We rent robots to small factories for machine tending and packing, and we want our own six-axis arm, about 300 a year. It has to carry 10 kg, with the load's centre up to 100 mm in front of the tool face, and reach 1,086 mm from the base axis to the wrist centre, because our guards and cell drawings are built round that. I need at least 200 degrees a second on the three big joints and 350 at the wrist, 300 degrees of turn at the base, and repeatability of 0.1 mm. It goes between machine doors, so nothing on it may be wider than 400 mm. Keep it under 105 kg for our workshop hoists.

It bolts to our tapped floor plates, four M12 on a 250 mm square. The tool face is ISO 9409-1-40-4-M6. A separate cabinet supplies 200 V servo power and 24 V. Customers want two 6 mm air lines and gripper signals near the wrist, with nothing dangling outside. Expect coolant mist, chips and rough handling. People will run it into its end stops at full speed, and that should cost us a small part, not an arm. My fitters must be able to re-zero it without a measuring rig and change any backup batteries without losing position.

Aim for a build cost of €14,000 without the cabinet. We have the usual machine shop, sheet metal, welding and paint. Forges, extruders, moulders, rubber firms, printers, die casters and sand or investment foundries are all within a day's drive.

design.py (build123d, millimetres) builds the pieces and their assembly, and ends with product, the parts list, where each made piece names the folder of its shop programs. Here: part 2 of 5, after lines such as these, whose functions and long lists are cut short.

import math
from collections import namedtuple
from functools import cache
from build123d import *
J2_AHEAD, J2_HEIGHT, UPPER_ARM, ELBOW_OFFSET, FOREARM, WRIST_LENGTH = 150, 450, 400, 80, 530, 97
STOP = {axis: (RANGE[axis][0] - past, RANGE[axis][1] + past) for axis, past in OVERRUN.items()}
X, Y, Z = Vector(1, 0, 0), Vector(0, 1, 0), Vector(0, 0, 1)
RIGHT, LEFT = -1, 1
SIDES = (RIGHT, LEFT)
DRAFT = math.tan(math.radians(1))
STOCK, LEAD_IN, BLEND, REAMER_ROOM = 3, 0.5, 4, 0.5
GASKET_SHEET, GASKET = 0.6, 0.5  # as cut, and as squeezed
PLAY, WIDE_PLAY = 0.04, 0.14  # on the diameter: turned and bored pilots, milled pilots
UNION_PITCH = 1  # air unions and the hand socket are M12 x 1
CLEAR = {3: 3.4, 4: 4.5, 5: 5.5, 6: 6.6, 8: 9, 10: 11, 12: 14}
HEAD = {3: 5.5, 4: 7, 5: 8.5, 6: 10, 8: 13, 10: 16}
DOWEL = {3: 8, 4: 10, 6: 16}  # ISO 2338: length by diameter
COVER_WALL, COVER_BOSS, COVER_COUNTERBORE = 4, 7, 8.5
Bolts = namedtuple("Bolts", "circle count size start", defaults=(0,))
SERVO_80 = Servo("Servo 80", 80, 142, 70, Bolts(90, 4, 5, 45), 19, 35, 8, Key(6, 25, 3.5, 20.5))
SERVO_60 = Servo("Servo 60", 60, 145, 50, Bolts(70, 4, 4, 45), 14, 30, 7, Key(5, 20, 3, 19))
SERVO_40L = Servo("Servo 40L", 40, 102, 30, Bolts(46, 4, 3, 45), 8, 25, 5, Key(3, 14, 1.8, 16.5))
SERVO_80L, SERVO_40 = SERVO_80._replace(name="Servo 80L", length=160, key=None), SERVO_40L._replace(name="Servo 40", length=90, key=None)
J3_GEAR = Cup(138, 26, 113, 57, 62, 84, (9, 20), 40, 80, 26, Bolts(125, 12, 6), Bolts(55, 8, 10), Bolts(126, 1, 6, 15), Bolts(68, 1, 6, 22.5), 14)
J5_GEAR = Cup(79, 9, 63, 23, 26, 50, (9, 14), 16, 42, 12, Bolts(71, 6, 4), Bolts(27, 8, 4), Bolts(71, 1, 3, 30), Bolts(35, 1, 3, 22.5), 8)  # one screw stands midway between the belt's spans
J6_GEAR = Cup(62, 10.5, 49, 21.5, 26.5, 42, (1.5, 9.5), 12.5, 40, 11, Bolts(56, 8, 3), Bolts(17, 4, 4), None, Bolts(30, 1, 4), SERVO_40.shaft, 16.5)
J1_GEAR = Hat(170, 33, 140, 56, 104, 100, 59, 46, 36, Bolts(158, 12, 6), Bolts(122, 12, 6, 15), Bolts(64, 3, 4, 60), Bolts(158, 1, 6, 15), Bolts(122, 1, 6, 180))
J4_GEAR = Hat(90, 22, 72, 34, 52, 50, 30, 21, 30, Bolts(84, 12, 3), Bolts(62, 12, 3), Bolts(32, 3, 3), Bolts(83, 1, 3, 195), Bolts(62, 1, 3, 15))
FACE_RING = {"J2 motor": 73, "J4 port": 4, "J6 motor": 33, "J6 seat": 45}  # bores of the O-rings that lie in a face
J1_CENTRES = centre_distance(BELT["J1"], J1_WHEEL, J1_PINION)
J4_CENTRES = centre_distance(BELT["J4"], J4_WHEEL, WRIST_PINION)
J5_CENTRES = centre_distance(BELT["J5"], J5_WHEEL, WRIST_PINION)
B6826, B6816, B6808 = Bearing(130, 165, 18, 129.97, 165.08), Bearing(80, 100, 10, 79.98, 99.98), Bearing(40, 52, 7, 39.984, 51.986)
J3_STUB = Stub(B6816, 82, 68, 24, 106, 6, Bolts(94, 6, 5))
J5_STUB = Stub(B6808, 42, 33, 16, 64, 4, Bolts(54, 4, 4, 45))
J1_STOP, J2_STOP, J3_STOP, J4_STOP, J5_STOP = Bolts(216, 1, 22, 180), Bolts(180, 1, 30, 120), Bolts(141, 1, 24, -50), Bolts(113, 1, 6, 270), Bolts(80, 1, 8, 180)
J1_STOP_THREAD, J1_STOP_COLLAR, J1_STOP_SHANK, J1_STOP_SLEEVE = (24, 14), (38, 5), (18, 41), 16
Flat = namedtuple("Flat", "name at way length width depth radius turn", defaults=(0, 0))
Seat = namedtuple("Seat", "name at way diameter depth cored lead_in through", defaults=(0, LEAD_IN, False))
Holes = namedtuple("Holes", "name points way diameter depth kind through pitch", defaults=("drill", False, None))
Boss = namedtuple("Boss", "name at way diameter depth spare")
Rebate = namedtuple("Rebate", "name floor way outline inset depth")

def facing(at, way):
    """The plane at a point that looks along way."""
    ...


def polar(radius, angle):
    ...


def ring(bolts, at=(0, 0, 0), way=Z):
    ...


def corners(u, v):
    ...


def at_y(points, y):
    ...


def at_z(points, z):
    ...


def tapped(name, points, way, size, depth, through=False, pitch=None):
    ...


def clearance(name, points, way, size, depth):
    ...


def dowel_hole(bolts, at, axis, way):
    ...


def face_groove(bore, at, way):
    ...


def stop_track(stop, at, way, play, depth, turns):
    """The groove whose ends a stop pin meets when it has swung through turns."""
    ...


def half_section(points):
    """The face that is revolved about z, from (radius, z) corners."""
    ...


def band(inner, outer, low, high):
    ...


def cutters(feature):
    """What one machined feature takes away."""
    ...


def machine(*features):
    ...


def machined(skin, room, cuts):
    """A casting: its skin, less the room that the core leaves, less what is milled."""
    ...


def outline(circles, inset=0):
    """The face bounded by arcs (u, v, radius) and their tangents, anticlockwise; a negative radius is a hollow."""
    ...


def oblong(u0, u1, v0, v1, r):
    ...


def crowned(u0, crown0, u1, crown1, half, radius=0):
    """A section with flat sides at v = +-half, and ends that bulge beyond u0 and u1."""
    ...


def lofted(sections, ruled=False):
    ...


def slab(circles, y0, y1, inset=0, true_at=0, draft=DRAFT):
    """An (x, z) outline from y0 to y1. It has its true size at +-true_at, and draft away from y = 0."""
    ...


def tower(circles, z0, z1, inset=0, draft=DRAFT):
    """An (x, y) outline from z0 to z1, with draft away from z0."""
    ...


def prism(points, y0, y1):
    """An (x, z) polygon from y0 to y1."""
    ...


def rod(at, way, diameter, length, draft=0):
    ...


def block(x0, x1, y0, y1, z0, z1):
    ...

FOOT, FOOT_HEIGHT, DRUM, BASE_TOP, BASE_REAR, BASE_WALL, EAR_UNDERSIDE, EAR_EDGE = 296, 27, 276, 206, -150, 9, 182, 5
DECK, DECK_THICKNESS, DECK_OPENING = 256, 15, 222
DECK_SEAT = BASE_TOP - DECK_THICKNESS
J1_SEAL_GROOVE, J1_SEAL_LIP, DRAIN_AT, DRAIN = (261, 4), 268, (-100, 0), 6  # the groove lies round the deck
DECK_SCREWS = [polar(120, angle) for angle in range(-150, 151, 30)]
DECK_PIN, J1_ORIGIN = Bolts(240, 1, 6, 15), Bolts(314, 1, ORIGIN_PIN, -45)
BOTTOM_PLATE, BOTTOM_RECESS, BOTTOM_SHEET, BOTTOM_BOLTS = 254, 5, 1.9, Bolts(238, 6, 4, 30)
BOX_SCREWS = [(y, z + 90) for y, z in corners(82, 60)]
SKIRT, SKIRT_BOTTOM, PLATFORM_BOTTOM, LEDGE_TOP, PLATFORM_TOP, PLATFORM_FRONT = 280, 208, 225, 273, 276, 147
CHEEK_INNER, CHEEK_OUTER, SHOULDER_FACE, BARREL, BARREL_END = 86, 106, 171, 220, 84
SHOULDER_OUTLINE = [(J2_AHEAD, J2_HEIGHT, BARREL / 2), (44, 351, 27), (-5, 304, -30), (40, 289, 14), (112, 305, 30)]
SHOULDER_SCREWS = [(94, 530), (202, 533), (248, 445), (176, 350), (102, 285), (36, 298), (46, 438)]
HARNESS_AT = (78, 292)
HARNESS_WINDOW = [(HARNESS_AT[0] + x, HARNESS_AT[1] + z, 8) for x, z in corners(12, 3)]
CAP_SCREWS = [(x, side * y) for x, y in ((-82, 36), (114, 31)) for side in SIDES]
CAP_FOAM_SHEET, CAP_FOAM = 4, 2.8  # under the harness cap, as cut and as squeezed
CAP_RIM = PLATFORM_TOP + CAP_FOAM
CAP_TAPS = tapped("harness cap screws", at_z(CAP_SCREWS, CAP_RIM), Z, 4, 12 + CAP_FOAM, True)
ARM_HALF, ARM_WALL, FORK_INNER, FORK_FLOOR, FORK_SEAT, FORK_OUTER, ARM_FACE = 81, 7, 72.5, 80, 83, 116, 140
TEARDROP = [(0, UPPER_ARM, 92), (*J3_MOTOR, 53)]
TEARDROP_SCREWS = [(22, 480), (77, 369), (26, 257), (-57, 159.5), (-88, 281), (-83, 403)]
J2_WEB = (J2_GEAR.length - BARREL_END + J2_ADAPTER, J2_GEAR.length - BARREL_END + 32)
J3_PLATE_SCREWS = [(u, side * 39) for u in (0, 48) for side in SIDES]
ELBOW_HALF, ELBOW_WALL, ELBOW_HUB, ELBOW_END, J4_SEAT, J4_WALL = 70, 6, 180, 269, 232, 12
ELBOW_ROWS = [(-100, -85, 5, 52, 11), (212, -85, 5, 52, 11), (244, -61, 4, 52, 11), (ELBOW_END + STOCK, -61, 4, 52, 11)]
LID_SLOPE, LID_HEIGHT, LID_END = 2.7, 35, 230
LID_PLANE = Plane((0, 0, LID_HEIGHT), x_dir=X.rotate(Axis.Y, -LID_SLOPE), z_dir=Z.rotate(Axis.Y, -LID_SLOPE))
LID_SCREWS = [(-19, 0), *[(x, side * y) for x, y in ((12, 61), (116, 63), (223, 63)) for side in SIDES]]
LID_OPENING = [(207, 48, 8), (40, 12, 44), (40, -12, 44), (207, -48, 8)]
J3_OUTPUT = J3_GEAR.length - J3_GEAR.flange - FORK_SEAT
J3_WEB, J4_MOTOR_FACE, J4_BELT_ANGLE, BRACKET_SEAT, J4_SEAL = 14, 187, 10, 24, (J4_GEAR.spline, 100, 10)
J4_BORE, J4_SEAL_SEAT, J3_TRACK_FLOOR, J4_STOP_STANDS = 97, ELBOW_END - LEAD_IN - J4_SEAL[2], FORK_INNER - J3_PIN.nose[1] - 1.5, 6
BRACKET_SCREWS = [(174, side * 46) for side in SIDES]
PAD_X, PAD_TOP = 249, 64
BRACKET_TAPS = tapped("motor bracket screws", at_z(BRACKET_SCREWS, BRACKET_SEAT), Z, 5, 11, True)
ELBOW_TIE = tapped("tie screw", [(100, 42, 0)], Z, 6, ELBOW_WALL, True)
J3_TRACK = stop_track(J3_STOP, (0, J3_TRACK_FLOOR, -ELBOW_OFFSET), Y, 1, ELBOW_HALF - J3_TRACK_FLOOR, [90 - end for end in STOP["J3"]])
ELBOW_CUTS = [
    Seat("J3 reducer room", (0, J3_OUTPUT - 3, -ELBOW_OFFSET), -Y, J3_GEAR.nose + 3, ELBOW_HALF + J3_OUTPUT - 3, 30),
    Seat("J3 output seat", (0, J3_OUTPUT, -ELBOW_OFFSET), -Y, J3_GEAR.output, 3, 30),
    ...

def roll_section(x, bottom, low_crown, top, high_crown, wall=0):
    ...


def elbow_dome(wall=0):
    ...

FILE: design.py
@cache
def elbow_skin():
    with BuildPart() as skin:
        loft([roll_section(*row) for row in ELBOW_ROWS], ruled=True)
        add(elbow_dome(), mode=Mode.INTERSECT)
        fillet(skin.faces().sort_by(Axis.X)[0].edges(), BLEND)
        add(LID_PLANE * slab(oblong(-120, LID_END - STOCK, STOCK + 1, 80, 3), -80, 80, draft=-DRAFT), mode=Mode.SUBTRACT)
        hub = [(0, -ELBOW_HALF), (ELBOW_HUB / 2, -ELBOW_HALF), (ELBOW_HUB / 2 + ELBOW_HALF * DRAFT, 0), (ELBOW_HUB / 2, ELBOW_HALF), (0, ELBOW_HALF)]
        revolve(facing((0, 0, -ELBOW_OFFSET), Y) * half_section(hub), Axis((0, 0, -ELBOW_OFFSET), Y))
        add(tower(oblong(PAD_X - 12, PAD_X + 12, -34, 34, 6), PAD_TOP - 8, PAD_TOP, draft=0.2))  # accessory pad
    return skin.part


@cache
def elbow_room():
    inside = ELBOW_HALF - ELBOW_WALL
    with BuildPart() as room:
        loft([roll_section(*row, ELBOW_WALL) for row in ELBOW_ROWS], ruled=True)
        add(elbow_dome(ELBOW_WALL), mode=Mode.INTERSECT)
        add([LID_PLANE * block(-120, 300, -80, 80, -12, 80), block(J4_SEAT - J4_WALL, 300, -80, 80, -100, 80)], mode=Mode.SUBTRACT)
        add(rod((0, -inside, -ELBOW_OFFSET), Y, ELBOW_HUB - 2 * ELBOW_WALL, 2 * inside))
        add(LID_PLANE * tower(LID_OPENING, -20, 2 * STOCK, draft=0))
        add(rod((0, J3_OUTPUT + J3_WEB + 2, -ELBOW_OFFSET), -Y, J3_GEAR.nose + 17, 40), mode=Mode.SUBTRACT)
        add(rod((0, J3_TRACK_FLOOR - 4.5, -ELBOW_OFFSET), Y, ELBOW_HUB - 4, 25), mode=Mode.SUBTRACT)
        add(cutters(J3_TRACK._replace(at=Vector(J3_TRACK.at) + Y * STOCK, width=J3_TRACK.width - 2 * STOCK, depth=J3_TRACK.depth - STOCK)))
        x, y, z = ELBOW_TIE.points[0]
        add(tower([(x, y, 8), (x, ELBOW_HALF, 8)], z - ELBOW_TIE.depth, z, draft=0), mode=Mode.SUBTRACT)
        for x, y in BRACKET_SCREWS:
            add([tower([(x, y, 8), (x, 1.5 * y, 8)], BRACKET_SEAT - BRACKET_TAPS.depth, BRACKET_SEAT - 1, draft=0), rod((x, y, BRACKET_SEAT - 1), Z, 15, STOCK)], mode=Mode.SUBTRACT)
            add(rod((x, math.copysign(inside, y), BRACKET_SEAT - 1), Z, 15, 12), mode=Mode.SUBTRACT)  # the lid's ledge feeds the lug through this rib
        add([rod((0, ELBOW_HALF, -ELBOW_OFFSET), -Y, 93, 25), rod((0, -ELBOW_HALF, -ELBOW_OFFSET), Y, 30, 50)])
        add(rod((0, -ELBOW_HALF, -ELBOW_OFFSET), Y, J3_GEAR.nose - STOCK, ELBOW_HALF + J3_OUTPUT - 2 * STOCK))
        add([rod((J4_SEAT - 20, 0, 0), X, J4_GEAR.spigot - 2 * STOCK, 30), rod((J4_SEAT + STOCK, 0, 0), X, J4_BORE - 2 * STOCK, ELBOW_END - J4_SEAT)])
    return room.part


def make_elbow():
    return machined(elbow_skin(), elbow_room(), ELBOW_CUTS)


# ---------------------------------------------------------------- forearm: same origin as the elbow
J4_OUTPUT, FOREARM_START, COLLAR_END, FOREARM_WALL = J4_SEAT + J4_GEAR.length, ELBOW_END + 1, 296, 14
FORK_START, FORK_NOSE, FORK_WALL = 442, (468, 7), 6
FOREARM_HALF, FOREARM_TOP, TINE_INNER, TINE_FLOOR, TINE_END = 61, 57, 42.5, 49, 52
FOREARM_OUTLINE = [(FOREARM, 0, TINE_END), (450, FOREARM_TOP - 50, 50), (284, FOREARM_TOP - 10, 10), (284, 10 - FOREARM_TOP, 10), (450, 50 - FOREARM_TOP, 50)]
TINE_POCKET = [(FOREARM, 0, TINE_END - 6), (450, FOREARM_TOP - 50, 44), (316, FOREARM_TOP - 14, 8), (316, 14 - FOREARM_TOP, 8), (450, 50 - FOREARM_TOP, 44)]
FOREARM_SCREWS = [(FOREARM + 46.5, 0), *[(x, side * z) for x, z in ((303, 48), (447, 51)) for side in SIDES]]
PLATE_X, PLATE_LENGTH, PLATE_WIDTH, PLATE_SHEET, PLATE_SEAT = 360, 145, 100, 2.28, 55
PLATE_SCREWS, PLATE_OPENING = corners(67, 44), oblong(-62, 62, -36, 36, 10)
J5_MOTOR_X, J5_PLATE_SCREWS = FOREARM - J5_CENTRES, corners(16, 33)
AIR_PORTS, HAND_PORT = [(348, side * 20) for side in SIDES], (426, 0)
TINE_BOSS, J5_STOP_LENGTH, J5_STOP_GRIP = 55, 18, 0.02  # the stop pin's hole is reamed under size
J4_OUTPUT_HOLES = clearance("J4 output screws", ring(J4_GEAR.output_bolts, (J4_OUTPUT, 0, 0), X), -X, 3, FOREARM_WALL)
J4_SCREW_FACE = Seat("J4 screw face", (J4_OUTPUT + FOREARM_WALL, 0, 0), X, J4_GEAR.spline + 2, STOCK, J4_GEAR.spigot, 0)
J5_GEAR_TAPS = tapped("J5 reducer screws", ring(J5_GEAR.bolts, (FOREARM, -TINE_FLOOR, 0), Y), -Y, 4, TINE_FLOOR - TINE_INNER, True)
J5_PIN_HOLE = dowel_hole(J5_GEAR.pin, (FOREARM, -TINE_FLOOR, 0), Y, -Y)._replace(depth=4.2, kind="flat ream")  # its flat bottom leaves a floor in the thin tine
J5_STUB_TAPS = tapped("stub screws", ring(J5_STUB.bolts, (FOREARM, TINE_FLOOR, 0), Y), Y, 4, TINE_FLOOR - TINE_INNER, True)
J5_PLATE_TAPS = tapped("motor plate screws", [(J5_MOTOR_X + x, -TINE_FLOOR, z) for x, z in J5_PLATE_SCREWS], -Y, 4, TINE_FLOOR - TINE_INNER, True)
PLATE_TAPS = tapped("plate screws", [(PLATE_X + x, y, PLATE_SEAT) for x, y in PLATE_SCREWS], Z, 4, 9)
FOREARM_COVER_TAPS = {side: tapped("cover screws", at_y(FOREARM_SCREWS, side * FOREARM_HALF), Y * side, 4, 8) for side in SIDES}
HAND_PORT_TAPS = tapped("hand ports", at_z([*AIR_PORTS, HAND_PORT], -FOREARM_TOP), -Z, 12, 7, True, UNION_PITCH)
TIE_POST_TAP, TINE_TIE = tapped("tie post", [(318, -TINE_FLOOR, -16)], -Y, 6, TINE_FLOOR - TINE_INNER, True), tapped("tie screw", [(445, TINE_BOSS, -10)], Y, 4, 8)
FOREARM_CUTS = [
    *[cut for side in SIDES for cut in (
        Flat("cover face", (COLLAR_END + 150, side * FOREARM_HALF, 0), Y * side, 300, 150, 10, 10),
        Seat("J5 face", (FOREARM, side * TINE_FLOOR, 0), Y * side, (J5_STUB if side == LEFT else J5_GEAR).outside + 2, STOCK, 34 if side == LEFT else 57, 0),
        FOREARM_COVER_TAPS[side])],
    Seat("J5 reducer bore", (FOREARM, -TINE_INNER, 0), -Y, J5_GEAR.nose, TINE_FLOOR - TINE_INNER, J5_GEAR.nose - 2 * STOCK, through=True),
    Flat("motor plate face", (J5_MOTOR_X, -TINE_FLOOR, 0), -Y, 66, 88, STOCK, 7),
    J5_GEAR_TAPS, J5_PIN_HOLE, J5_PLATE_TAPS, TIE_POST_TAP,
    Flat("origin mark", (FOREARM_START + 2, 1.5 - ELBOW_HALF, -14), -Y, 14, 11, 2, 2.5),
    Flat("collar line", (FOREARM_START + 9.5, 0.5 - ELBOW_HALF, -14), -Y, 1.8, 86, 0.5, 0.85),
    tapped("origin pin hole", [(FOREARM_START + 5, 1.5 - ELBOW_HALF, -14)], -Y, 4, 6),
    Seat("J5 stub bore", (FOREARM, TINE_INNER, 0), Y, J5_STUB.pilot, TINE_FLOOR - TINE_INNER, J5_STUB.pilot - 2 * STOCK, through=True),
    J5_STUB_TAPS, TINE_TIE,
    Holes("stop pin hole", ring(J5_STOP, (FOREARM, TINE_BOSS, 0), Y), Y, J5_STOP.size - J5_STOP_GRIP, TINE_BOSS - TINE_INNER, "ream", True),
    Flat("J4 output face", (J4_OUTPUT, 0, 0), -X, 80, 80, STOCK),
    Boss("roll joint face", (FOREARM_START, 0, 0), -X, J4_GEAR.spline - 1, FOREARM_START - J4_OUTPUT, 60),
    Seat("J4 pilot", (J4_OUTPUT + FOREARM_WALL + STOCK, 0, 0), -X, J4_GEAR.spigot, FOREARM_WALL + STOCK, J4_GEAR.spigot - 2 * STOCK, through=True),
    J4_SCREW_FACE, J4_OUTPUT_HOLES, dowel_hole(J4_GEAR.output_pin, (J4_OUTPUT, 0, 0), X, -X),
    Holes("stop pin hole", ring(J4_STOP, (FOREARM_START, 0, 0), X), -X, J4_STOP.size, DOWEL[J4_STOP.size] - J4_STOP_STANDS, "ream"),
    Flat("plate recess", (PLATE_X, 0, PLATE_SEAT), Z, PLATE_LENGTH + 2, PLATE_WIDTH + 2, 9, 4.5),
    PLATE_TAPS,
    *[Seat("hand port face", point, -Z, 20, 2, 0, 0) for point in HAND_PORT_TAPS.points],
    HAND_PORT_TAPS,
    tapped("clamp holes", [(452, side * 51, FOREARM_TOP + 3) for side in SIDES], Z, 4, 5)]


def fork_gap(wall=0):
    """The room between the tines, ahead of the forearm's ridged front wall."""
    (tip, nose), edge = FORK_NOSE, FOREARM_TOP + 2
    return prism([(x - wall, z) for x, z in ((FORK_START, -edge), (tip, -nose), (tip, nose), (FORK_START, edge), (600, edge), (600, -edge))], -TINE_INNER, TINE_INNER)


@cache
def forearm_skin():
    with BuildPart() as skin:
        add(slab(FOREARM_OUTLINE, -FOREARM_HALF - STOCK, FOREARM_HALF + STOCK, 0, FOREARM_HALF))
        split(bisect_by=Plane.YZ.offset(COLLAR_END - 6))
        loft([roll_section(x, *ELBOW_ROWS[-1][1:]) for x in (FOREARM_START - STOCK, COLLAR_END)], ruled=True)
        for side in SIDES:
            add(tower(oblong(444, 460, side * 51 - 8, side * 51 + 8, 3), FOREARM_TOP - 1, FOREARM_TOP + 3, draft=0.2))  # clamp pads
        add(rod((J4_OUTPUT - STOCK, 0, 0), X, J4_GEAR.spline + STOCK, 10))
        add(fork_gap(), mode=Mode.SUBTRACT)
    return skin.part


@cache
def forearm_room():
    outer = FOREARM_HALF + STOCK
    with BuildPart() as room:
        for side in SIDES:
            add(slab(TINE_POCKET, side * TINE_FLOOR, side * outer, 0, FOREARM_HALF))
            add([rod(point, Y * side, 11, 20) for point in at_y(FOREARM_SCREWS, side * TINE_FLOOR)], mode=Mode.SUBTRACT)
            add(rod((FOREARM, side * TINE_FLOOR, 0), Y * side, (J5_STUB if side == LEFT else J5_GEAR).outside, 2), mode=Mode.SUBTRACT)
        add([rod(point, -Y, 13.5, 10) for point in (*ring(J5_STOP, (FOREARM, TINE_BOSS, 0), Y), *TINE_TIE.points)], mode=Mode.SUBTRACT)
        add(slab(oblong(J5_MOTOR_X - 31, J5_MOTOR_X + 31, -42, 42, 7), -TINE_FLOOR, -TINE_FLOOR - 2, draft=0), mode=Mode.SUBTRACT)
        add(Plane.YZ * tower(oblong(-TINE_INNER, TINE_INNER, -50, 50, 12), J4_OUTPUT + FOREARM_WALL + STOCK, FORK_NOSE[0], draft=0) - fork_gap(FORK_WALL))
        add(rod((J4_OUTPUT - STOCK, 0, 0), X, J4_GEAR.spigot - 2 * STOCK, 25))
        add(Pos(PLATE_X, 0, 0) * tower(PLATE_OPENING, 40, FOREARM_TOP + 2, draft=0))
        add(slab(oblong(J5_MOTOR_X - 30, J5_MOTOR_X + 24, -23, 23, 4), -40, -55, draft=0))  # J5 motor window
        add([slab(oblong(336, J5_MOTOR_X + 25, -24, 24, 5), 40, 55, draft=0), rod(Vector(*TIE_POST_TAP.points) + Y * 80, Y, 14, 25)])  # for the harness and the motor's end, and for a driver
        for side, bore in ((RIGHT, J5_GEAR.nose), (LEFT, J5_STUB.pilot)):
            add(rod((FOREARM, side * TINE_INNER, 0), Y * side, bore - 2 * STOCK, 12))
    return room.part


def make_forearm():
    return machined(forearm_skin(), forearm_room(), FOREARM_CUTS)


# ---------------------------------------------------------------- covers, each in the frame of its link
# rim: where its wall ends; seat: where its bosses bear; ribs: the two ends of each raised rib, which are tapped
Cover = namedtuple("Cover", "outline rim seat face edge screws grip ribs")
# A shoulder cover laps its cheek, 2 clear, with a rebate that is milled. The rebate's floor is a ledge, which seats on a gasket on the cheek's face
LAP_WALL, LAND, LAND_THICKNESS, LAND_OUTLINE = 3.5, 11, 4.5, [*SHOULDER_OUTLINE[:3], (40, 284, 14), (107, 300, 30)]
SHOULDER_COVER = Cover(SHOULDER_OUTLINE, CHEEK_INNER, CHEEK_OUTER + GASKET, SHOULDER_FACE, 10, SHOULDER_SCREWS, 8, [((130, 453), (166, 453)), ((67, 353), (103, 353))])
ARM_COVER = Cover(TEARDROP, FORK_OUTER + GASKET, FORK_OUTER + GASKET, ARM_FACE, 11, TEARDROP_SCREWS, 8, [((-65, 346), (-73, 315)), ((31, 324), (24, 293))])
FOREARM_COVER = {side: Cover(FOREARM_OUTLINE, FOREARM_HALF + GASKET, FOREARM_HALF + GASKET, face, 7, FOREARM_SCREWS, 3, []) for side, face in ((RIGHT, 82), (LEFT, 76))}
RIB_HEIGHT, RIB_WIDTH, FOREARM_COVER_WALL, FOREARM_COVER_LEAN = 3, 8, 3.2, 0.2
FOREARM_COVER_BOSSES = [(392, side * 40) for side in SIDES]
FOREARM_COVER_PLAN = {side: [(600, nose - 20, 20), (400, FOREARM_COVER[side].face - 400, 400), (328, FOREARM_COVER[side].face - 20, 20), (270, heel - 10, 10)]
                      for side, nose, heel in ((RIGHT, 76, 60), (LEFT, 68, 64))}


def clamp_holes(cover, side):
    """For the user's cable clamps. Until one is used, a sunk set screw seals it."""
    fixings = [end for rib in cover.ribs for end in rib] or FOREARM_COVER_BOSSES
    return tapped("clamp holes", at_y(fixings, side * (cover.face + RIB_HEIGHT)), Y * side, 4, RIB_HEIGHT + COVER_WALL + 0.5, True)


def cover_cuts(cover, side):
    way, box = Y * side, outline(cover.outline).bounding_box()
    cuts = [Flat("rim", (box.center().X, side * cover.rim, box.center().Y), -way, box.size.X + 4, box.size.Y + 4, STOCK)]
    if cover.seat > cover.rim:
        cuts += [Rebate("lap and gasket seat", side * cover.seat, -way, cover.outline, LAP_WALL, cover.seat - cover.rim),
                 Seat("inner boss face", at_y(cover.screws, side * cover.seat)[3], -way, 2 * COVER_BOSS + 6, STOCK, 0, 0)]
    if cover.ribs:
        cuts.append(Holes("counterbores", at_y(cover.screws, side * cover.face), way, COVER_COUNTERBORE, cover.face - cover.seat - cover.grip, "counterbore"))
    return [*cuts,
            clearance("screw holes", at_y(cover.screws, side * cover.seat), -way, 4, cover.grip),
            clamp_holes(cover, side)]


def wall_boss(circles, screw):
    """The outline of a screw boss that runs out into the nearest wall."""
    wall = outline(circles).outer_wire().closest_points(Vector(screw))[0]
    return [(*screw, COVER_BOSS), (wall.X, wall.Y, COVER_BOSS)]


def dish(cover, side, wall=0):
    body = slab(cover.outline, side * (cover.rim - STOCK), side * (cover.face - wall), wall, cover.rim)
    return body.fillet(cover.edge - wall, body.faces().sort_by(Axis((0, 0, 0), Y * side))[-1].edges())


def cover_skin(cover, side):
    with BuildPart() as skin:
        add(dish(cover, side))
        for rib in cover.ribs:
            add(slab([(*end, RIB_WIDTH / 2) for end in rib], side * (cover.face - 1), side * (cover.face + RIB_HEIGHT), 0, cover.face, 0.2))
    return skin.part


def cover_room(cover, side):
    foot = cover.seat - STOCK
    with BuildPart() as room:
        add(dish(cover, side, COVER_WALL))
        add([slab(wall_boss(cover.outline, screw), side * foot, side * cover.face, 0, foot, -DRAFT) for screw in cover.screws], mode=Mode.SUBTRACT)
        if cover.seat > cover.rim:
            mouth, back = side * (cover.rim - STOCK), side * (cover.seat + LAND_THICKNESS)
            inside = [slab(cover.outline, mouth, side * foot, LAP_WALL + 2, draft=0), slab(LAND_OUTLINE, side * foot, back, LAND, draft=0)]
            add(slab(cover.outline, mouth, back, draft=0) - inside, mode=Mode.SUBTRACT)
    return room.part


def make_shoulder_cover(side):
    return machined(cover_skin(SHOULDER_COVER, side), cover_room(SHOULDER_COVER, side), shoulder_cover_cuts(side))


def shoulder_cover_cuts(side):
    """The cheek's root passes through a notch in this cover's wall."""
    return cover_cuts(SHOULDER_COVER, side) + [Flat("root notch", (x, side * SHOULDER_COVER.seat, z), -Y * side, length, width, SHOULDER_COVER.seat - CHEEK_INNER, 6.5)
                                               for x, z, length, width in ((76, 284, 124, 32), (137, 294, 24, 42))]


def make_arm_cover(side):
    return machined(cover_skin(ARM_COVER, side), cover_room(ARM_COVER, side), cover_cuts(ARM_COVER, side))


def forearm_dish(side, wall=0):
    cover = FOREARM_COVER[side]
    with BuildPart() as body:
        add(slab(cover.outline, cover.rim - STOCK, cover.face + 5, wall, cover.rim, FOREARM_COVER_LEAN))
        add(tower(FOREARM_COVER_PLAN[side], -70, 70, wall, 0), mode=Mode.INTERSECT)
        split(bisect_by=Plane((COLLAR_END + 1 + wall, cover.rim, 0), z_dir=(1, -2 * DRAFT, 0)))
        fillet([e for e in body.edges() if min((e @ 0).Y, (e @ 1).Y) > cover.rim and (abs(e.center().Z) > 30 or e.center().X > FOREARM)], cover.edge - wall)
    return body.part if side == LEFT else body.part.mirror(Plane.XZ)


def forearm_cover_skin(side):
    with BuildPart() as skin:
        add(forearm_dish(side))
        add([rod(point, Y * side, 12, RIB_HEIGHT + 1, 0.2) for point in at_y(FOREARM_COVER_BOSSES, side * (FOREARM_COVER[side].face - 1))])
    return skin.part


def forearm_cover_room(side):
    cover = FOREARM_COVER[side]
    with BuildPart() as room:
        add(forearm_dish(side, FOREARM_COVER_WALL))
        add([rod(point, Y * side, 15, 30, -DRAFT) for point in at_y(cover.screws, side * (cover.rim - STOCK))], mode=Mode.SUBTRACT)
    return room.part


def forearm_cover_cuts(side):
    cover, notches = FOREARM_COVER[side], []
    for (x, z), opens in zip(cover.screws, (0, 180, 180, 270, 90)):
        middle = Vector(x, side * (cover.seat + cover.grip), z) + X.rotate(Axis.Y, -opens) * 3
        notches.append(Flat("screw notch", middle, Y * side, COVER_COUNTERBORE + 6, COVER_COUNTERBORE, cover.face - cover.seat - cover.grip, 4, opens % 180))
    relief = Seat("room for a J5 screw's head", ring(J5_GEAR.bolts, (FOREARM, -cover.rim - 4.5, 0), Y)[0], Y, HEAD[J5_GEAR.bolts.size] + 2, 4.5, 0, 0)
    return cover_cuts(cover, side) + notches + [relief] * (side == RIGHT)


def make_forearm_cover(side):
    return machined(forearm_cover_skin(side), forearm_cover_room(side), forearm_cover_cuts(side))


# The elbow lid has its rim on z = 0. Rows of its roof: x, height at the edge, crown.
LID_ROOF = [(-42, -5, 7), (-12, 0.5, 10), (30, 5, 12), (120, 6.5, 12), (235, 6, 11.5)]
LID_GRIP, LID_TOP = 3, 19
LID_NOTCH, LID_RUN_OUT = 9.5, 6  # the notches run out through the sides, and those in the front corners through the front edge too
LID_CUTS = [
    Flat("rim", (99, 0, 0), -Z, 268, 144, STOCK),
    clearance("screw holes", at_z(LID_SCREWS, 0), -Z, 4, LID_GRIP),
    Holes("counterbores", at_z(LID_SCREWS[:3], LID_TOP), Z, COVER_COUNTERBORE, LID_TOP - LID_GRIP, "counterbore"),
    *[Flat("screw notch", (x + ahead / 2, y + math.copysign(LID_RUN_OUT / 2, y), LID_GRIP), Z, LID_NOTCH + ahead, LID_NOTCH + LID_RUN_OUT, 9, 4.5)
      for pair, ahead in ((LID_SCREWS[3:5], 0), (LID_SCREWS[5:], LID_RUN_OUT)) for x, y in pair]]


def lid_body(side_wall=0, roof=0):
    with BuildPart() as body:
        loft([Plane.XY.offset(z) * crowned(12 + inset, 41, LID_END - 1 - inset, 0.2, ELBOW_HALF - inset, 4) for z, inset in ((-STOCK, side_wall), (LID_TOP + 3, side_wall + 2))], ruled=True)
        add(lofted([Plane((x, 0, 0), x_dir=Z, z_dir=X) * crowned(-20, 1, edge - roof, crown, ELBOW_HALF + 1) for x, edge, crown in LID_ROOF]), mode=Mode.INTERSECT)
    return body.part


def lid_skin():
    with BuildPart() as skin:
        add(lid_body())
        fillet([e for e in skin.edges() if min((e @ 0).Z, (e @ 1).Z) > 0], 2)
    return skin.part


def lid_room():
    with BuildPart() as room:
        add(lid_body(6, COVER_WALL))
        add([rod(point, Z, 18, 30, -DRAFT) for point in at_z(LID_SCREWS, -STOCK)], mode=Mode.SUBTRACT)
    return room.part


def make_elbow_lid():
    return machined(lid_skin(), lid_room(), LID_CUTS)


# The harness cap, in the shoulder's frame. It stands on a foam gasket, and a flange round its notch presses a foam collar against the cheek
CAP_SIDE, CAP_TOP, CAP_EAR, CAP_NOTCH, CAP_FLANGE = CHEEK_INNER - CAP_FOAM + 0.2, 307, 4, (40, 302), (64, 312)  # notch and flange: width and top
CAP_PLAN = oblong(-74, 108, -74, CAP_SIDE, 16)
CAP_CUTS = [
    Flat("rim", (17, 4, CAP_RIM), -Z, 216, 166, STOCK),
    Flat("harness notch", (HARNESS_AT[0], CAP_SIDE - 2, CAP_NOTCH[1]), -Z, CAP_NOTCH[0], 22, CAP_NOTCH[1] - CAP_RIM, 6.5),
    clearance("screw holes", CAP_TAPS.points, -Z, 4, CAP_EAR)]


def cap_body(wall=0):
    """Its rear slopes away under the upper arm."""
    slope = Plane((-8, 0, CAP_TOP), z_dir=Z.rotate(Axis.Y, -13)).offset(-wall)
    body = tower(CAP_PLAN, CAP_RIM - STOCK, CAP_TOP - wall, wall).split(slope, Keep.BOTTOM)
    return body.fillet(COVER_WALL + 1 - wall, [e for e in body.edges() if min((e @ 0).Z, (e @ 1).Z) > CAP_RIM])


def cap_skin():
    with BuildPart() as skin:
        add(cap_body())
        add([tower([(x, y, 6), (x - math.copysign(10, x), y, 6)], CAP_RIM - STOCK, CAP_RIM + CAP_EAR) for x, y in CAP_SCREWS])
        add(Pos(HARNESS_AT[0], CAP_SIDE - 3) * tower(centred(CAP_FLANGE[0], 6, 2), CAP_RIM - STOCK, CAP_FLANGE[1]))
    return skin.part


def make_harness_cap():
    return machined(cap_skin(), cap_body(COVER_WALL), CAP_CUTS)


# ---------------------------------------------------------------- connector box, in the base's frame
BOX_RIM, BOX_REAR, BOX_WALL, BOX_GRIP = BASE_REAR - GASKET, -205, 6, 8
BOX_OUTLINE = oblong(-93, 93, 8, 200, 10)
BATTERY_LID_PLANE = facing((-180, 0, 181), Z.rotate(Axis.Y, -35))
BATTERY_LID, BATTERY_WINDOW, BATTERY_LID_SCREWS = (172, 54), (140, 36), corners(78, 15)

SOCKETS, SOCKET_SCREWS, SOCKET_WINDOW = [(BOX_REAR, side * 46, 106) for side in SIDES], corners(16, 41.5), (35, 66)  # housing size 10B
AIR_INLETS, UNION_THREAD = [(BOX_REAR, y, 42) for y in (22, 52)], 14
SOCKET_TAPS = tapped("socket screws", [(x, y + u, z + v) for x, y, z in SOCKETS for u, v in SOCKET_SCREWS], -X, 4, BOX_WALL, True)
BATTERY_LID_TAPS = tapped("lid screws", [BATTERY_LID_PLANE.from_local_coords(p) for p in BATTERY_LID_SCREWS], BATTERY_LID_PLANE.z_dir, 4, BOX_WALL, True)
BOX_CUTS = [
    Flat("rim", (BOX_RIM, 0, 104), X, 190, 196, STOCK),
    clearance("screw holes", [(BOX_RIM, y, z) for y, z in BOX_SCREWS], X, 4, BOX_GRIP),
    Holes("counterbores", [(BOX_REAR, y, z) for y, z in BOX_SCREWS], -X, COVER_COUNTERBORE, BOX_RIM - BOX_REAR - BOX_GRIP, "counterbore"),
    *[Flat("socket window", (x + BOX_WALL + 1, y, z), -X, *SOCKET_WINDOW, BOX_WALL + 1, 4.5) for x, y, z in SOCKETS],
    SOCKET_TAPS,
    tapped("air inlets", AIR_INLETS, -X, 12, BOX_WALL, True, UNION_PITCH),
    Flat("lid face", BATTERY_LID_PLANE.origin, BATTERY_LID_PLANE.z_dir, 190, 76, 2),
    Flat("battery window", BATTERY_LID_PLANE.offset(-BOX_WALL - 1).origin, BATTERY_LID_PLANE.z_dir, *BATTERY_WINDOW, BOX_WALL + 1, 7),
    BATTERY_LID_TAPS]


def box_body(wall=0, slope=2):
    with BuildPart() as body:
        add(Plane.YZ * tower(BOX_OUTLINE, BOX_RIM + STOCK, BOX_REAR + wall, wall))
        fillet(body.edges().group_by(Axis.X)[0], 2.5 if wall else 4)
        split(bisect_by=BATTERY_LID_PLANE.offset(slope), keep=Keep.BOTTOM)
    return body.part


def box_room():
    with BuildPart() as room:
        add(box_body(BOX_WALL, -BOX_WALL))
        add([Plane.YZ * tower(wall_boss(BOX_OUTLINE, screw), BOX_RIM + STOCK, BOX_REAR, draft=-DRAFT) for screw in BOX_SCREWS], mode=Mode.SUBTRACT)
    return room.part


def make_connector_box():
    return machined(box_body(), box_room(), BOX_CUTS)


# ---------------------------------------------------------------- wrist: origin where J4, J5 and J6 meet, x toward the tool
WRIST_HALF, WRIST_RADIUS, NOSE_HALF, NOSE_START, NOSE_PLATE, NOSE_END, NOSE_SPIGOT, J6_MOTOR_FACE = 40.5, 50, 40, 53, 8, 77, 66, 46
WRIST_SLOT, WRIST_SHEET, WRIST_BLEND, TAB_HALF, TAB_END = (-25, 30), 0.76, 4, 28, NOSE_START
SLOT_END, FOAM_SHEET, FOAM, J5_TRACK_DEPTH = 21, 3, 2, 5  # the foam as cut, and as squeezed


def wrist_outline(radius):
    x = math.sqrt((radius + WRIST_BLEND) ** 2 - (NOSE_HALF + WRIST_BLEND) ** 2)
    return [(0, 0, radius), (x, -NOSE_HALF - WRIST_BLEND, -WRIST_BLEND), (NOSE_START + 1, 2 - NOSE_HALF, 2), (NOSE_START + 1, NOSE_HALF - 2, 2), (x, NOSE_HALF + WRIST_BLEND, -WRIST_BLEND)]


WRIST_OUTLINE = wrist_outline(WRIST_RADIUS)
BLEND_X = WRIST_OUTLINE[1][0]
TAB_START = BLEND_X - 4
NOSE_SCREWS, TAB_SCREWS, NIPPLE = corners(32, 32), [(44, side * 23.5) for side in SIDES], (49.5, -15)
# Grease goes from the nipple down into the nose's spigot and forward into the J6 reducer, and leaves by a like way to a plug below
GREASE_TAPS = {up: tapped("grease hole", [(NIPPLE[0], up * NIPPLE[1], up * NOSE_HALF)], Z * up, 4, 6.5) for up in SIDES}
J5_OUTPUT = J5_GEAR.length - J5_GEAR.flange - TINE_FLOOR
J5_WEB, J5_SCREW_FACE, J6_SEAT, O_RING_CORNER = 6, 40, NOSE_START + 1.5, 2
TIE_BAR, TIE_BAR_LENGTH = Bolts(80, 1, 6, -78), 60  # a pin across the motor's slot, to which the J6 leads are tied
J5_OUTPUT_HOLES = clearance("J5 output screws", ring(J5_GEAR.output_bolts, (0, J5_OUTPUT, 0), Y), -Y, 4, J5_WEB)
NOSE_TAPS = tapped("nose screws", [(NOSE_START, y, z) for y, z in NOSE_SCREWS], X, 4, 10)
TAB_TAPS = {up: tapped("cover screws", at_z(TAB_SCREWS, up * NOSE_HALF), Z * up, 3, 7) for up in SIDES}
WRIST_CUTS = [
    *[Flat("side face", (3, side * WRIST_HALF, 0), Y * side, 110, 104, STOCK) for side in SIDES],
    Seat("J5 reducer room", (0, J5_OUTPUT - 2, 0), -Y, J5_GEAR.nose + 2, WRIST_HALF + J5_OUTPUT - 2),
    Seat("J5 output seat", (0, J5_OUTPUT, 0), -Y, J5_GEAR.output, 2),
    J5_OUTPUT_HOLES, dowel_hole(J5_GEAR.output_pin, (0, J5_OUTPUT, 0), Y, -Y)._replace(depth=J5_WEB, through=True),
    Holes("tie bar hole", ring(TIE_BAR, (0, -WRIST_HALF, 0), Y), -Y, TIE_BAR.size, WRIST_HALF + WRIST_SLOT[0], "ream", True),
    Seat("J5 screw face", (0, J5_OUTPUT + J5_WEB, 0), Y, J5_SCREW_FACE, STOCK, 0, 0),
    stop_track(J5_STOP, (0, WRIST_HALF - J5_TRACK_DEPTH, 0), Y, 0.5, J5_TRACK_DEPTH, [-end for end in STOP["J5"]]),
    Seat("J5 bearing seat", (0, TINE_FLOOR - J5_STUB.length, 0), Y, B6808.seat, WRIST_HALF - TINE_FLOOR + J5_STUB.length, 46),
    Flat("nose face", (NOSE_START, 0, 0), X, 92, 84, STOCK + 1),
    Seat("nose pilot", (J6_MOTOR_FACE - 0.1, 0, 0), X, NOSE_SPIGOT, NOSE_START - J6_MOTOR_FACE + 0.1, 58, O_RING_CORNER),  # an O-ring lies on each side of the grease ways
    NOSE_TAPS,
    *[cut for up in SIDES for cut in (Flat("cover land", (44, 0, up * NOSE_HALF), Z * up, 33, 2 * TAB_HALF + 2, 1, 4.5), TAB_TAPS[up],
                                      GREASE_TAPS[up], Holes("grease way", GREASE_TAPS[up].points, Z * up, 2, 12, "drill", True))]]


@cache
def wrist_skin():
    return slab(wrist_outline(WRIST_RADIUS - FOAM), -WRIST_HALF - STOCK, WRIST_HALF + STOCK, 0, -WRIST_SLOT[0])


@cache
def wrist_room():
    with BuildPart() as room:
        add([block(-60, SLOT_END, *WRIST_SLOT, -60, 60), block(0, BLEND_X + 2, *WRIST_SLOT, -33, 33)])
        add([rod((BLEND_X + 1, 0, 0), X, 58, 27), rod((0, 0, 0), Y, 46, WRIST_HALF + STOCK)])
        add(rod((0, J5_OUTPUT, 0), Y, J5_SCREW_FACE + 2 * STOCK, J5_WEB + STOCK), mode=Mode.SUBTRACT)
    return room.part


def make_wrist_housing():
    return machined(wrist_skin(), wrist_room(), WRIST_CUTS)


J6_GEAR_TAPS = tapped("J6 reducer screws", ring(J6_GEAR.bolts, (J6_SEAT, 0, 0), X), X, 3, J6_SEAT - J6_MOTOR_FACE, True)
J6_MOTOR_TAPS = tapped("J6 motor screws", ring(SERVO_40.bolts, (J6_MOTOR_FACE, 0, 0), X), -X, 3, 5.8)
NOSE_OUTLINE, NOSE_ROUND = oblong(-NOSE_HALF, NOSE_HALF, -NOSE_HALF, NOSE_HALF, 2), 78
GREASE_WAY, GREASE_RADIUS = Z.rotate(Axis.X, math.degrees(math.asin(-2 * NIPPLE[1] / NOSE_SPIGOT))), 18
GREASE_DRILLINGS = [Holes("grease way", [X * NIPPLE[0] + GREASE_WAY * up * NOSE_SPIGOT / 2], GREASE_WAY * up, 2, NOSE_SPIGOT / 2 - GREASE_RADIUS) for up in SIDES]
NOSE_CUTS = [
    Holes("grease ports", [X * J6_SEAT + GREASE_WAY * up * GREASE_RADIUS for up in SIDES], X, 3, J6_SEAT - NIPPLE[0]),
    Seat("J6 reducer seat", (J6_SEAT, 0, 0), X, J6_GEAR.outside, NOSE_END - J6_SEAT),
    Seat("J6 motor pilot", (J6_MOTOR_FACE, 0, 0), X, SERVO_40.pilot, J6_SEAT - J6_MOTOR_FACE, through=True),
    J6_GEAR_TAPS, J6_MOTOR_TAPS, face_groove(FACE_RING["J6 motor"], (J6_MOTOR_FACE, 0, 0), -X),
    clearance("nose screws", [(NOSE_START + NOSE_PLATE, y, z) for y, z in NOSE_SCREWS], X, 4, NOSE_PLATE)]


def make_wrist_nose():
    with BuildPart() as part:
        extrude(Plane.YZ.offset(NOSE_START) * outline(NOSE_OUTLINE), NOSE_PLATE, dir=X)
        add([rod((NOSE_START, 0, 0), X, NOSE_ROUND, NOSE_END - NOSE_START), rod((J6_MOTOR_FACE, 0, 0), X, NOSE_SPIGOT - WIDE_PLAY, NOSE_START - J6_MOTOR_FACE)])
        chamfer(part.edges().group_by(Axis.X)[0], O_RING_CORNER)
        machine(*NOSE_CUTS, *GREASE_DRILLINGS)
    return part.part


def make_wrist_cover():
    wrapped = [WRIST_OUTLINE[0], WRIST_OUTLINE[1], (70, 2 - NOSE_HALF, 2), (70, NOSE_HALF - 2, 2), WRIST_OUTLINE[4]]
    with BuildPart() as part:
        add(slab(wrapped, -WRIST_HALF, WRIST_HALF, -WRIST_SHEET, draft=0))
        add(slab(wrapped, -WRIST_HALF, WRIST_HALF, draft=0), mode=Mode.SUBTRACT)
        split(bisect_by=Plane.YZ.offset(TAB_END), keep=Keep.BOTTOM)
        add([block(TAB_START, 60, side * TAB_HALF, side * 50, -60, 60) for side in SIDES], mode=Mode.SUBTRACT)
        with Locations(*TAB_SCREWS):
            Hole(CLEAR[3] / 2)
        with Locations(*[taps.points[0] for taps in GREASE_TAPS.values()]):
            Hole(CLEAR[4] / 2, 2)
    return part.part


FOAM_END, FOAM_WINDOW = 58, 64  # degrees from the nose


def make_wrist_gasket():  # self-adhesive foam round the mouth of the motor's slot
    with BuildPart() as part:
        for start, (y0, y1), mode in ((FOAM_END, (-WRIST_HALF, WRIST_HALF), Mode.ADD), (FOAM_WINDOW, WRIST_SLOT, Mode.SUBTRACT)):
            strip = Face(Wire.make_polygon(band(WRIST_RADIUS - FOAM_SHEET, WRIST_RADIUS, y0, y1)))
            revolve(strip.rotate(Axis.Y, start), Axis.Y, 360 - 2 * start, mode=mode)
    return part.part


# ---------------------------------------------------------------- flat pieces, lying on z = 0
# holes: (x, y, diameter); windows: outlines; slots: (x, y, width, angle), which let a motor slide; taps: (points, size)
Blank = namedtuple("Blank", "thickness outline holes windows slots taps", defaults=((), (), (), ()))
SLIDE = 3


def centred(length, width, radius):
    return oblong(-length / 2, length / 2, -width / 2, width / 2, radius)


def screw_holes(points, size):
    return [(x, y, CLEAR[size]) for x, y, *_ in map(tuple, points)]


def motor_plate(thickness, edge, servo, screws, size):
    return Blank(thickness, edge, [(0, 0, servo.pilot + 0.2)], (), [(x, y, CLEAR[size], 0) for x, y in screws], (ring(servo.bolts), servo.bolts.size))


J1_POSTS, POST_LENGTH = [(x, side * 54) for x in (0, 30) for side in SIDES], 30
J1_MOTOR_PLATE = motor_plate(6.35, [(33, 54, 9), (-1, 54, 8), (-33, 31, 7), (-33, -31, 7), (-1, -54, 8), (33, -54, 9)], SERVO_80, J1_POSTS, 6)
J3_MOTOR_PLATE = motor_plate(4.76, [(50, 40, 8), (-1, 38, 8), (-26, 25, 6), (-26, -25, 6), (-1, -38, 8), (50, -40, 8)], SERVO_60, J3_PLATE_SCREWS, 5)
J4_PLATE_SCREWS = [(26, side * 26) for side in SIDES]
J4_MOTOR_PLATE = motor_plate(3.04, [(28, 26, 7), (22, 26, 7), (-17, 17, 5), (-17, -17, 5), (22, -26, 7), (28, -26, 7)], SERVO_40L, J4_PLATE_SCREWS, 4)
J5_MOTOR_PLATE = motor_plate(3.04, centred(50, 80, 5), SERVO_40L, J5_PLATE_SCREWS, 4)
FOREARM_PLATE = Blank(PLATE_SHEET, centred(PLATE_LENGTH, PLATE_WIDTH, 4), screw_holes(PLATE_SCREWS, 4))
BATTERY_COVER = Blank(PLATE_SHEET, centred(*BATTERY_LID, 5), screw_holes(BATTERY_LID_SCREWS, 4))
CLINCH_AT, CLINCH_SHANK, CLINCH_BODY = (40, -19), (8.7, 0.9), (11, 4)  # holds the harness's first tie
BOTTOM_COVER = Blank(BOTTOM_SHEET, BOTTOM_PLATE, [*screw_holes(ring(BOTTOM_BOLTS), 4), (*CLINCH_AT, CLINCH_SHANK[0]), (*DRAIN_AT, DRAIN)])
PLATE_GASKET = FOREARM_PLATE._replace(thickness=GASKET_SHEET, outline=centred(PLATE_LENGTH + 1.4, PLATE_WIDTH + 1.4, 4.5), windows=[PLATE_OPENING])
BATTERY_GASKET = BATTERY_COVER._replace(thickness=GASKET_SHEET, windows=[centred(*BATTERY_WINDOW, 7)])
CAP_GASKET_EDGE = CAP_SIDE + CAP_FOAM_SHEET - CHEEK_INNER  # so far inside the cap's edge it meets the collar
CAP_GASKET = Blank(CAP_FOAM_SHEET, [(x, y, r - CAP_GASKET_EDGE) for x, y, r in CAP_PLAN], windows=[[(x, y, r - 10) for x, y, r in CAP_PLAN]])
CAP_COLLAR = Blank(CAP_FOAM_SHEET, oblong(-CAP_FLANGE[0] / 2, CAP_FLANGE[0] / 2, PLATFORM_TOP, CAP_FLANGE[1], 1), windows=[oblong(-CAP_NOTCH[0] / 2, CAP_NOTCH[0] / 2, CAP_RIM + 2, CAP_NOTCH[1], 4)])
J1_MOTOR_FACE = DECK_SEAT - POST_LENGTH - J1_MOTOR_PLATE.thickness


def blank_face(blank):
    with BuildSketch() as sketch:
        if isinstance(blank.outline, list):
            add(outline(blank.outline))
        else:
            Circle(blank.outline / 2)
        for x, y, diameter in blank.holes:
            with Locations((x, y)):
                Circle(diameter / 2, mode=Mode.SUBTRACT)
        for x, y, width, angle in blank.slots:
            with Locations((x, y)):
                SlotCenterToCenter(SLIDE, width, angle, mode=Mode.SUBTRACT)
        for window in blank.windows:
            add(outline(window), mode=Mode.SUBTRACT)
    return sketch.face()


def make_plate(blank):
    with BuildPart() as part:
        extrude(blank_face(blank), blank.thickness, dir=Z)
        if blank.taps:
            with Locations(*blank.taps[0]):
                Hole(blank.taps[1] / 2)
    return part.part


def make_gasket(edge, opening, screws):
    with BuildPart() as part:
        with BuildSketch():
            add(edge)
            add(opening, mode=Mode.SUBTRACT)
            with Locations(*screws):
                Circle(5.8)
                Circle(CLEAR[4] / 2, mode=Mode.SUBTRACT)
            add(edge, mode=Mode.INTERSECT)
        extrude(amount=GASKET_SHEET, dir=Z)
    return part.part


def make_shoulder_cover_gasket():
    opening = outline(LAND_OUTLINE, LAND) - [outline(wall_boss(SHOULDER_OUTLINE, screw)) for screw in SHOULDER_SCREWS]
    return make_gasket(outline(LAND_OUTLINE, LAP_WALL + 1), opening, SHOULDER_SCREWS)


def make_arm_cover_gasket():
    return make_gasket(outline(TEARDROP), outline(TEARDROP, ARM_WALL - 1), TEARDROP_SCREWS)


def make_forearm_cover_gasket():
    edge = [*FOREARM_OUTLINE[:2], *oblong(COLLAR_END + 1, 400, -FOREARM_TOP, FOREARM_TOP, 6)[1:3], FOREARM_OUTLINE[4]]
    return make_gasket(outline(edge), outline(edge, 5), FOREARM_SCREWS)


def make_elbow_lid_gasket():
    return make_gasket(crowned(12.5, 41, LID_END - 0.5, 0.2, ELBOW_HALF - 0.3, 4), outline(LID_OPENING), LID_SCREWS)


def make_box_gasket():
    return make_gasket(outline(BOX_OUTLINE), outline(BOX_OUTLINE, 8), BOX_SCREWS)


# The harness's lines, the longest first: each one's place across and above the bundle's middle, and its radius
LANE = {"J6 power": (2.05, 5.25, 2), "J6 signal": (3.75, -4.5, 1.75), "J5 power": (-2.05, 5.25, 2), "J5 signal": (-3.75, -4.5, 1.75), "hand": (0, -3.75, 2),
        "right air": (-3.05, 0.3, 3), "left air": (3.05, 0.3, 3), "J4 power": (-6, 4.4, 2), "J4 signal": (6, 4.4, 1.75), "J3 power": (-7.8, -3, 2.5), "J3 signal": (7.3, -3, 2),
        "J2 power": (-10.5, 2, 3), "J2 signal": (9, 1.2, 2), "earth": (10.9, -2.2, 1.5)}


def girth(lines):
    """The outline drawn tight round so many of the lines."""
    lanes = list(LANE.values())[:lines]
    return list(dict.fromkeys(max(lanes, key=lambda lane: Vector(lane[:2]).dot(Vector(polar(1, angle))) + lane[2]) for angle in range(5, 360, 10)))


# The shoulder's bush grips the harness between J1 and J2. The elbow's and the wrist's only keep it off the steel stubs, and let it twist
# Each is slit with a knife to go round it
BUSH_SQUEEZE = 0.4
SHOULDER_BUSH = Blank(10, [(x - HARNESS_AT[0], z - HARNESS_AT[1], r + BUSH_SQUEEZE) for x, z, r in HARNESS_WINDOW], windows=[girth(13)])
ELBOW_BUSH = Blank(6, J3_STUB.bore + 2 * BUSH_SQUEEZE, [(0, 0, 40)])
WRIST_BUSH = Blank(10, J5_STUB.bore + 2 * BUSH_SQUEEZE, [(0, 0, 18)])

# The J4 motor bracket, in the elbow's frame
BRACKET_SHEET, BRACKET_BEND, BRACKET_HALF, BRACKET_BOTTOM, BRACKET_REAR, BRACKET_EYE = 3.04, 3, 55, -41, 166, 24
BRACKET_FACE = J4_MOTOR_FACE + J4_MOTOR_PLATE.thickness
J4_MOTOR = polar(J4_CENTRES, 270 - J4_BELT_ANGLE)
J4_MOTOR_PLANE = Plane((J4_MOTOR_FACE, *J4_MOTOR), x_dir=(0, -J4_MOTOR[0], -J4_MOTOR[1]), z_dir=X)  # its plate slides along the belt
J4_PLATE_TAPS = tapped("motor plate screws", [J4_MOTOR_PLANE.from_local_coords((*p, J4_MOTOR_PLATE.thickness)) for p in J4_PLATE_SCREWS], -X, 4, BRACKET_SHEET, True)
J4_SCREW_RELIEFS = Holes("room for the motor screws' tips", [J4_MOTOR_PLANE.from_local_coords(p + Z * J4_MOTOR_PLATE.thickness) for p in ring(SERVO_40L.bolts) if p.X > 0], -X, 8, BRACKET_SHEET, "drill", True)


def make_j4_bracket():
    front, top = BRACKET_FACE + BRACKET_SHEET, BRACKET_SEAT + BRACKET_SHEET
    with BuildPart() as part:
        with BuildSketch(Plane.XZ) as angle:
            Polygon((BRACKET_FACE, BRACKET_BOTTOM), (front, BRACKET_BOTTOM), (front, top), (BRACKET_REAR, top), (BRACKET_REAR, BRACKET_SEAT), (BRACKET_FACE, BRACKET_SEAT), align=None)
            fillet(angle.vertices().sort_by_distance((front, top))[0], BRACKET_BEND + BRACKET_SHEET)
            fillet(angle.vertices().sort_by_distance((BRACKET_FACE, BRACKET_SEAT))[0], BRACKET_BEND)
        extrude(amount=BRACKET_HALF, both=True)
        add(rod((BRACKET_FACE, 0, 0), X, BRACKET_EYE, BRACKET_SHEET), mode=Mode.SUBTRACT)
        machine(clearance("bracket screws", BRACKET_TAPS.points, -Z, 5, BRACKET_SHEET), J4_PLATE_TAPS, J4_SCREW_RELIEFS)
    return part.part


# The J1 deck, in the base's frame
J1_GEAR_TAPS = tapped("J1 reducer screws", ring(J1_GEAR.bolts, (0, 0, BASE_TOP)), Z, 6, DECK_THICKNESS, True)
POST_TAPS = tapped("motor posts", [(x - J1_CENTRES, y, BASE_TOP) for x, y in J1_POSTS], Z, 6, DECK_THICKNESS, True)
J1_STOP_TAP = tapped("stop pin", ring(J1_STOP, (0, 0, BASE_TOP)), Z, J1_STOP_THREAD[0], DECK_THICKNESS, True)
DECK_CUTS = [
    Seat("J1 pilot", (0, 0, DECK_SEAT), Z, J1_GEAR.spigot, DECK_THICKNESS, J1_GEAR.spigot - STOCK, through=True),
    clearance("deck screws", at_z(DECK_SCREWS, BASE_TOP), Z, 8, DECK_THICKNESS),
    Holes("dowel holes", [*ring(J1_GEAR.pin, (0, 0, BASE_TOP)), *ring(DECK_PIN, (0, 0, BASE_TOP))], Z, DECK_PIN.size, DECK_THICKNESS, "ream", True),
    J1_GEAR_TAPS, POST_TAPS, J1_STOP_TAP]


def make_j1_deck():
    with BuildPart() as part:
        add(rod((0, 0, DECK_SEAT), Z, DECK - WIDE_PLAY, DECK_THICKNESS))
        chamfer(part.edges().group_by(Axis.Z)[0], LEAD_IN)
        machine(*DECK_CUTS)
    return part.part


# ---------------------------------------------------------------- moulded and printed pieces
# The drum turns with the upper arm round the J2 motor, and keeps the harness off the bore of the standing stub
HARNESS_DRUM, DRUM_WALL, DRUM_EAR, DRUM_BOLTS, DRUM_DRAFT = 116, 2.5, 3, Bolts(100, 2, 4), 0.01
DRUM_FOOT, DRUM_RIM = J2_WEB[0], J2_WEB[0] + SERVO_80L.length
# angle, half width, floor and open end: the harness's ways in and out, the J2 leads' way back in, and a hand's to the plugs
DRUM_NOTCHES = (90, 26, 100, DRUM_RIM), (118, 27, 72, DRUM_FOOT), (308, 14, 68, DRUM_FOOT), (0, 22, 114, DRUM_RIM)
NOTCH_LEAN = math.tan(math.radians(4))  # the mould's halves shut on each other along the notches' sides
CELLS, CELL, CELL_FLOOR = [(-176, y) for y in (-54, -34, -14)], (14.5, 50), 121
SLEEVE_HEIGHT, SLEEVE_MOUTH, FINGER, BARB = 25, 1.5, (2.5, 8), 1.5
BOARD_PLANE = Plane((BASE_REAR - 11, 31, 143), x_dir=-Y, z_dir=-X)
BOARD, BOARD_THICKNESS, BOARD_SCREWS, TRAY_WALL = (60, 46), 1.6, corners(25, 18), 3


def drum_cone(inset=0):
    return rod((0, DRUM_FOOT, 0), Y, HARNESS_DRUM - 2 * inset, DRUM_RIM - DRUM_FOOT, -DRUM_DRAFT)


def drum_notch(angle, half, floor, end):
    mouth, plane = half + abs(end - floor) * NOTCH_LEAN, Plane.XY.rotated((0, angle + 90, 0))
    with BuildPart() as notch:
        with BuildSketch(plane) as window:
            Polygon((-half, floor), (half, floor), (mouth, end), (-mouth, end), align=None)
            fillet(window.vertices().sort_by_distance((0, floor))[:2], 8)
        extrude(amount=HARNESS_DRUM, dir=plane.z_dir)
    return notch.part


def make_harness_drum():
    ears = ring(DRUM_BOLTS, (0, DRUM_FOOT, 0), Y)
    with BuildPart() as part:
        add(drum_cone())
        add(drum_cone(DRUM_WALL), mode=Mode.SUBTRACT)
        add([slab([(ear.X, 0, 6), (1.02 * ear.X, 0, 6.5)], DRUM_FOOT, DRUM_FOOT + DRUM_EAR, draft=0) for ear in ears])
        machine(clearance("ear holes", ears, -Y, DRUM_BOLTS.size, DRUM_EAR))
        add([drum_notch(*notch) for notch in DRUM_NOTCHES], mode=Mode.SUBTRACT)
    return part.part
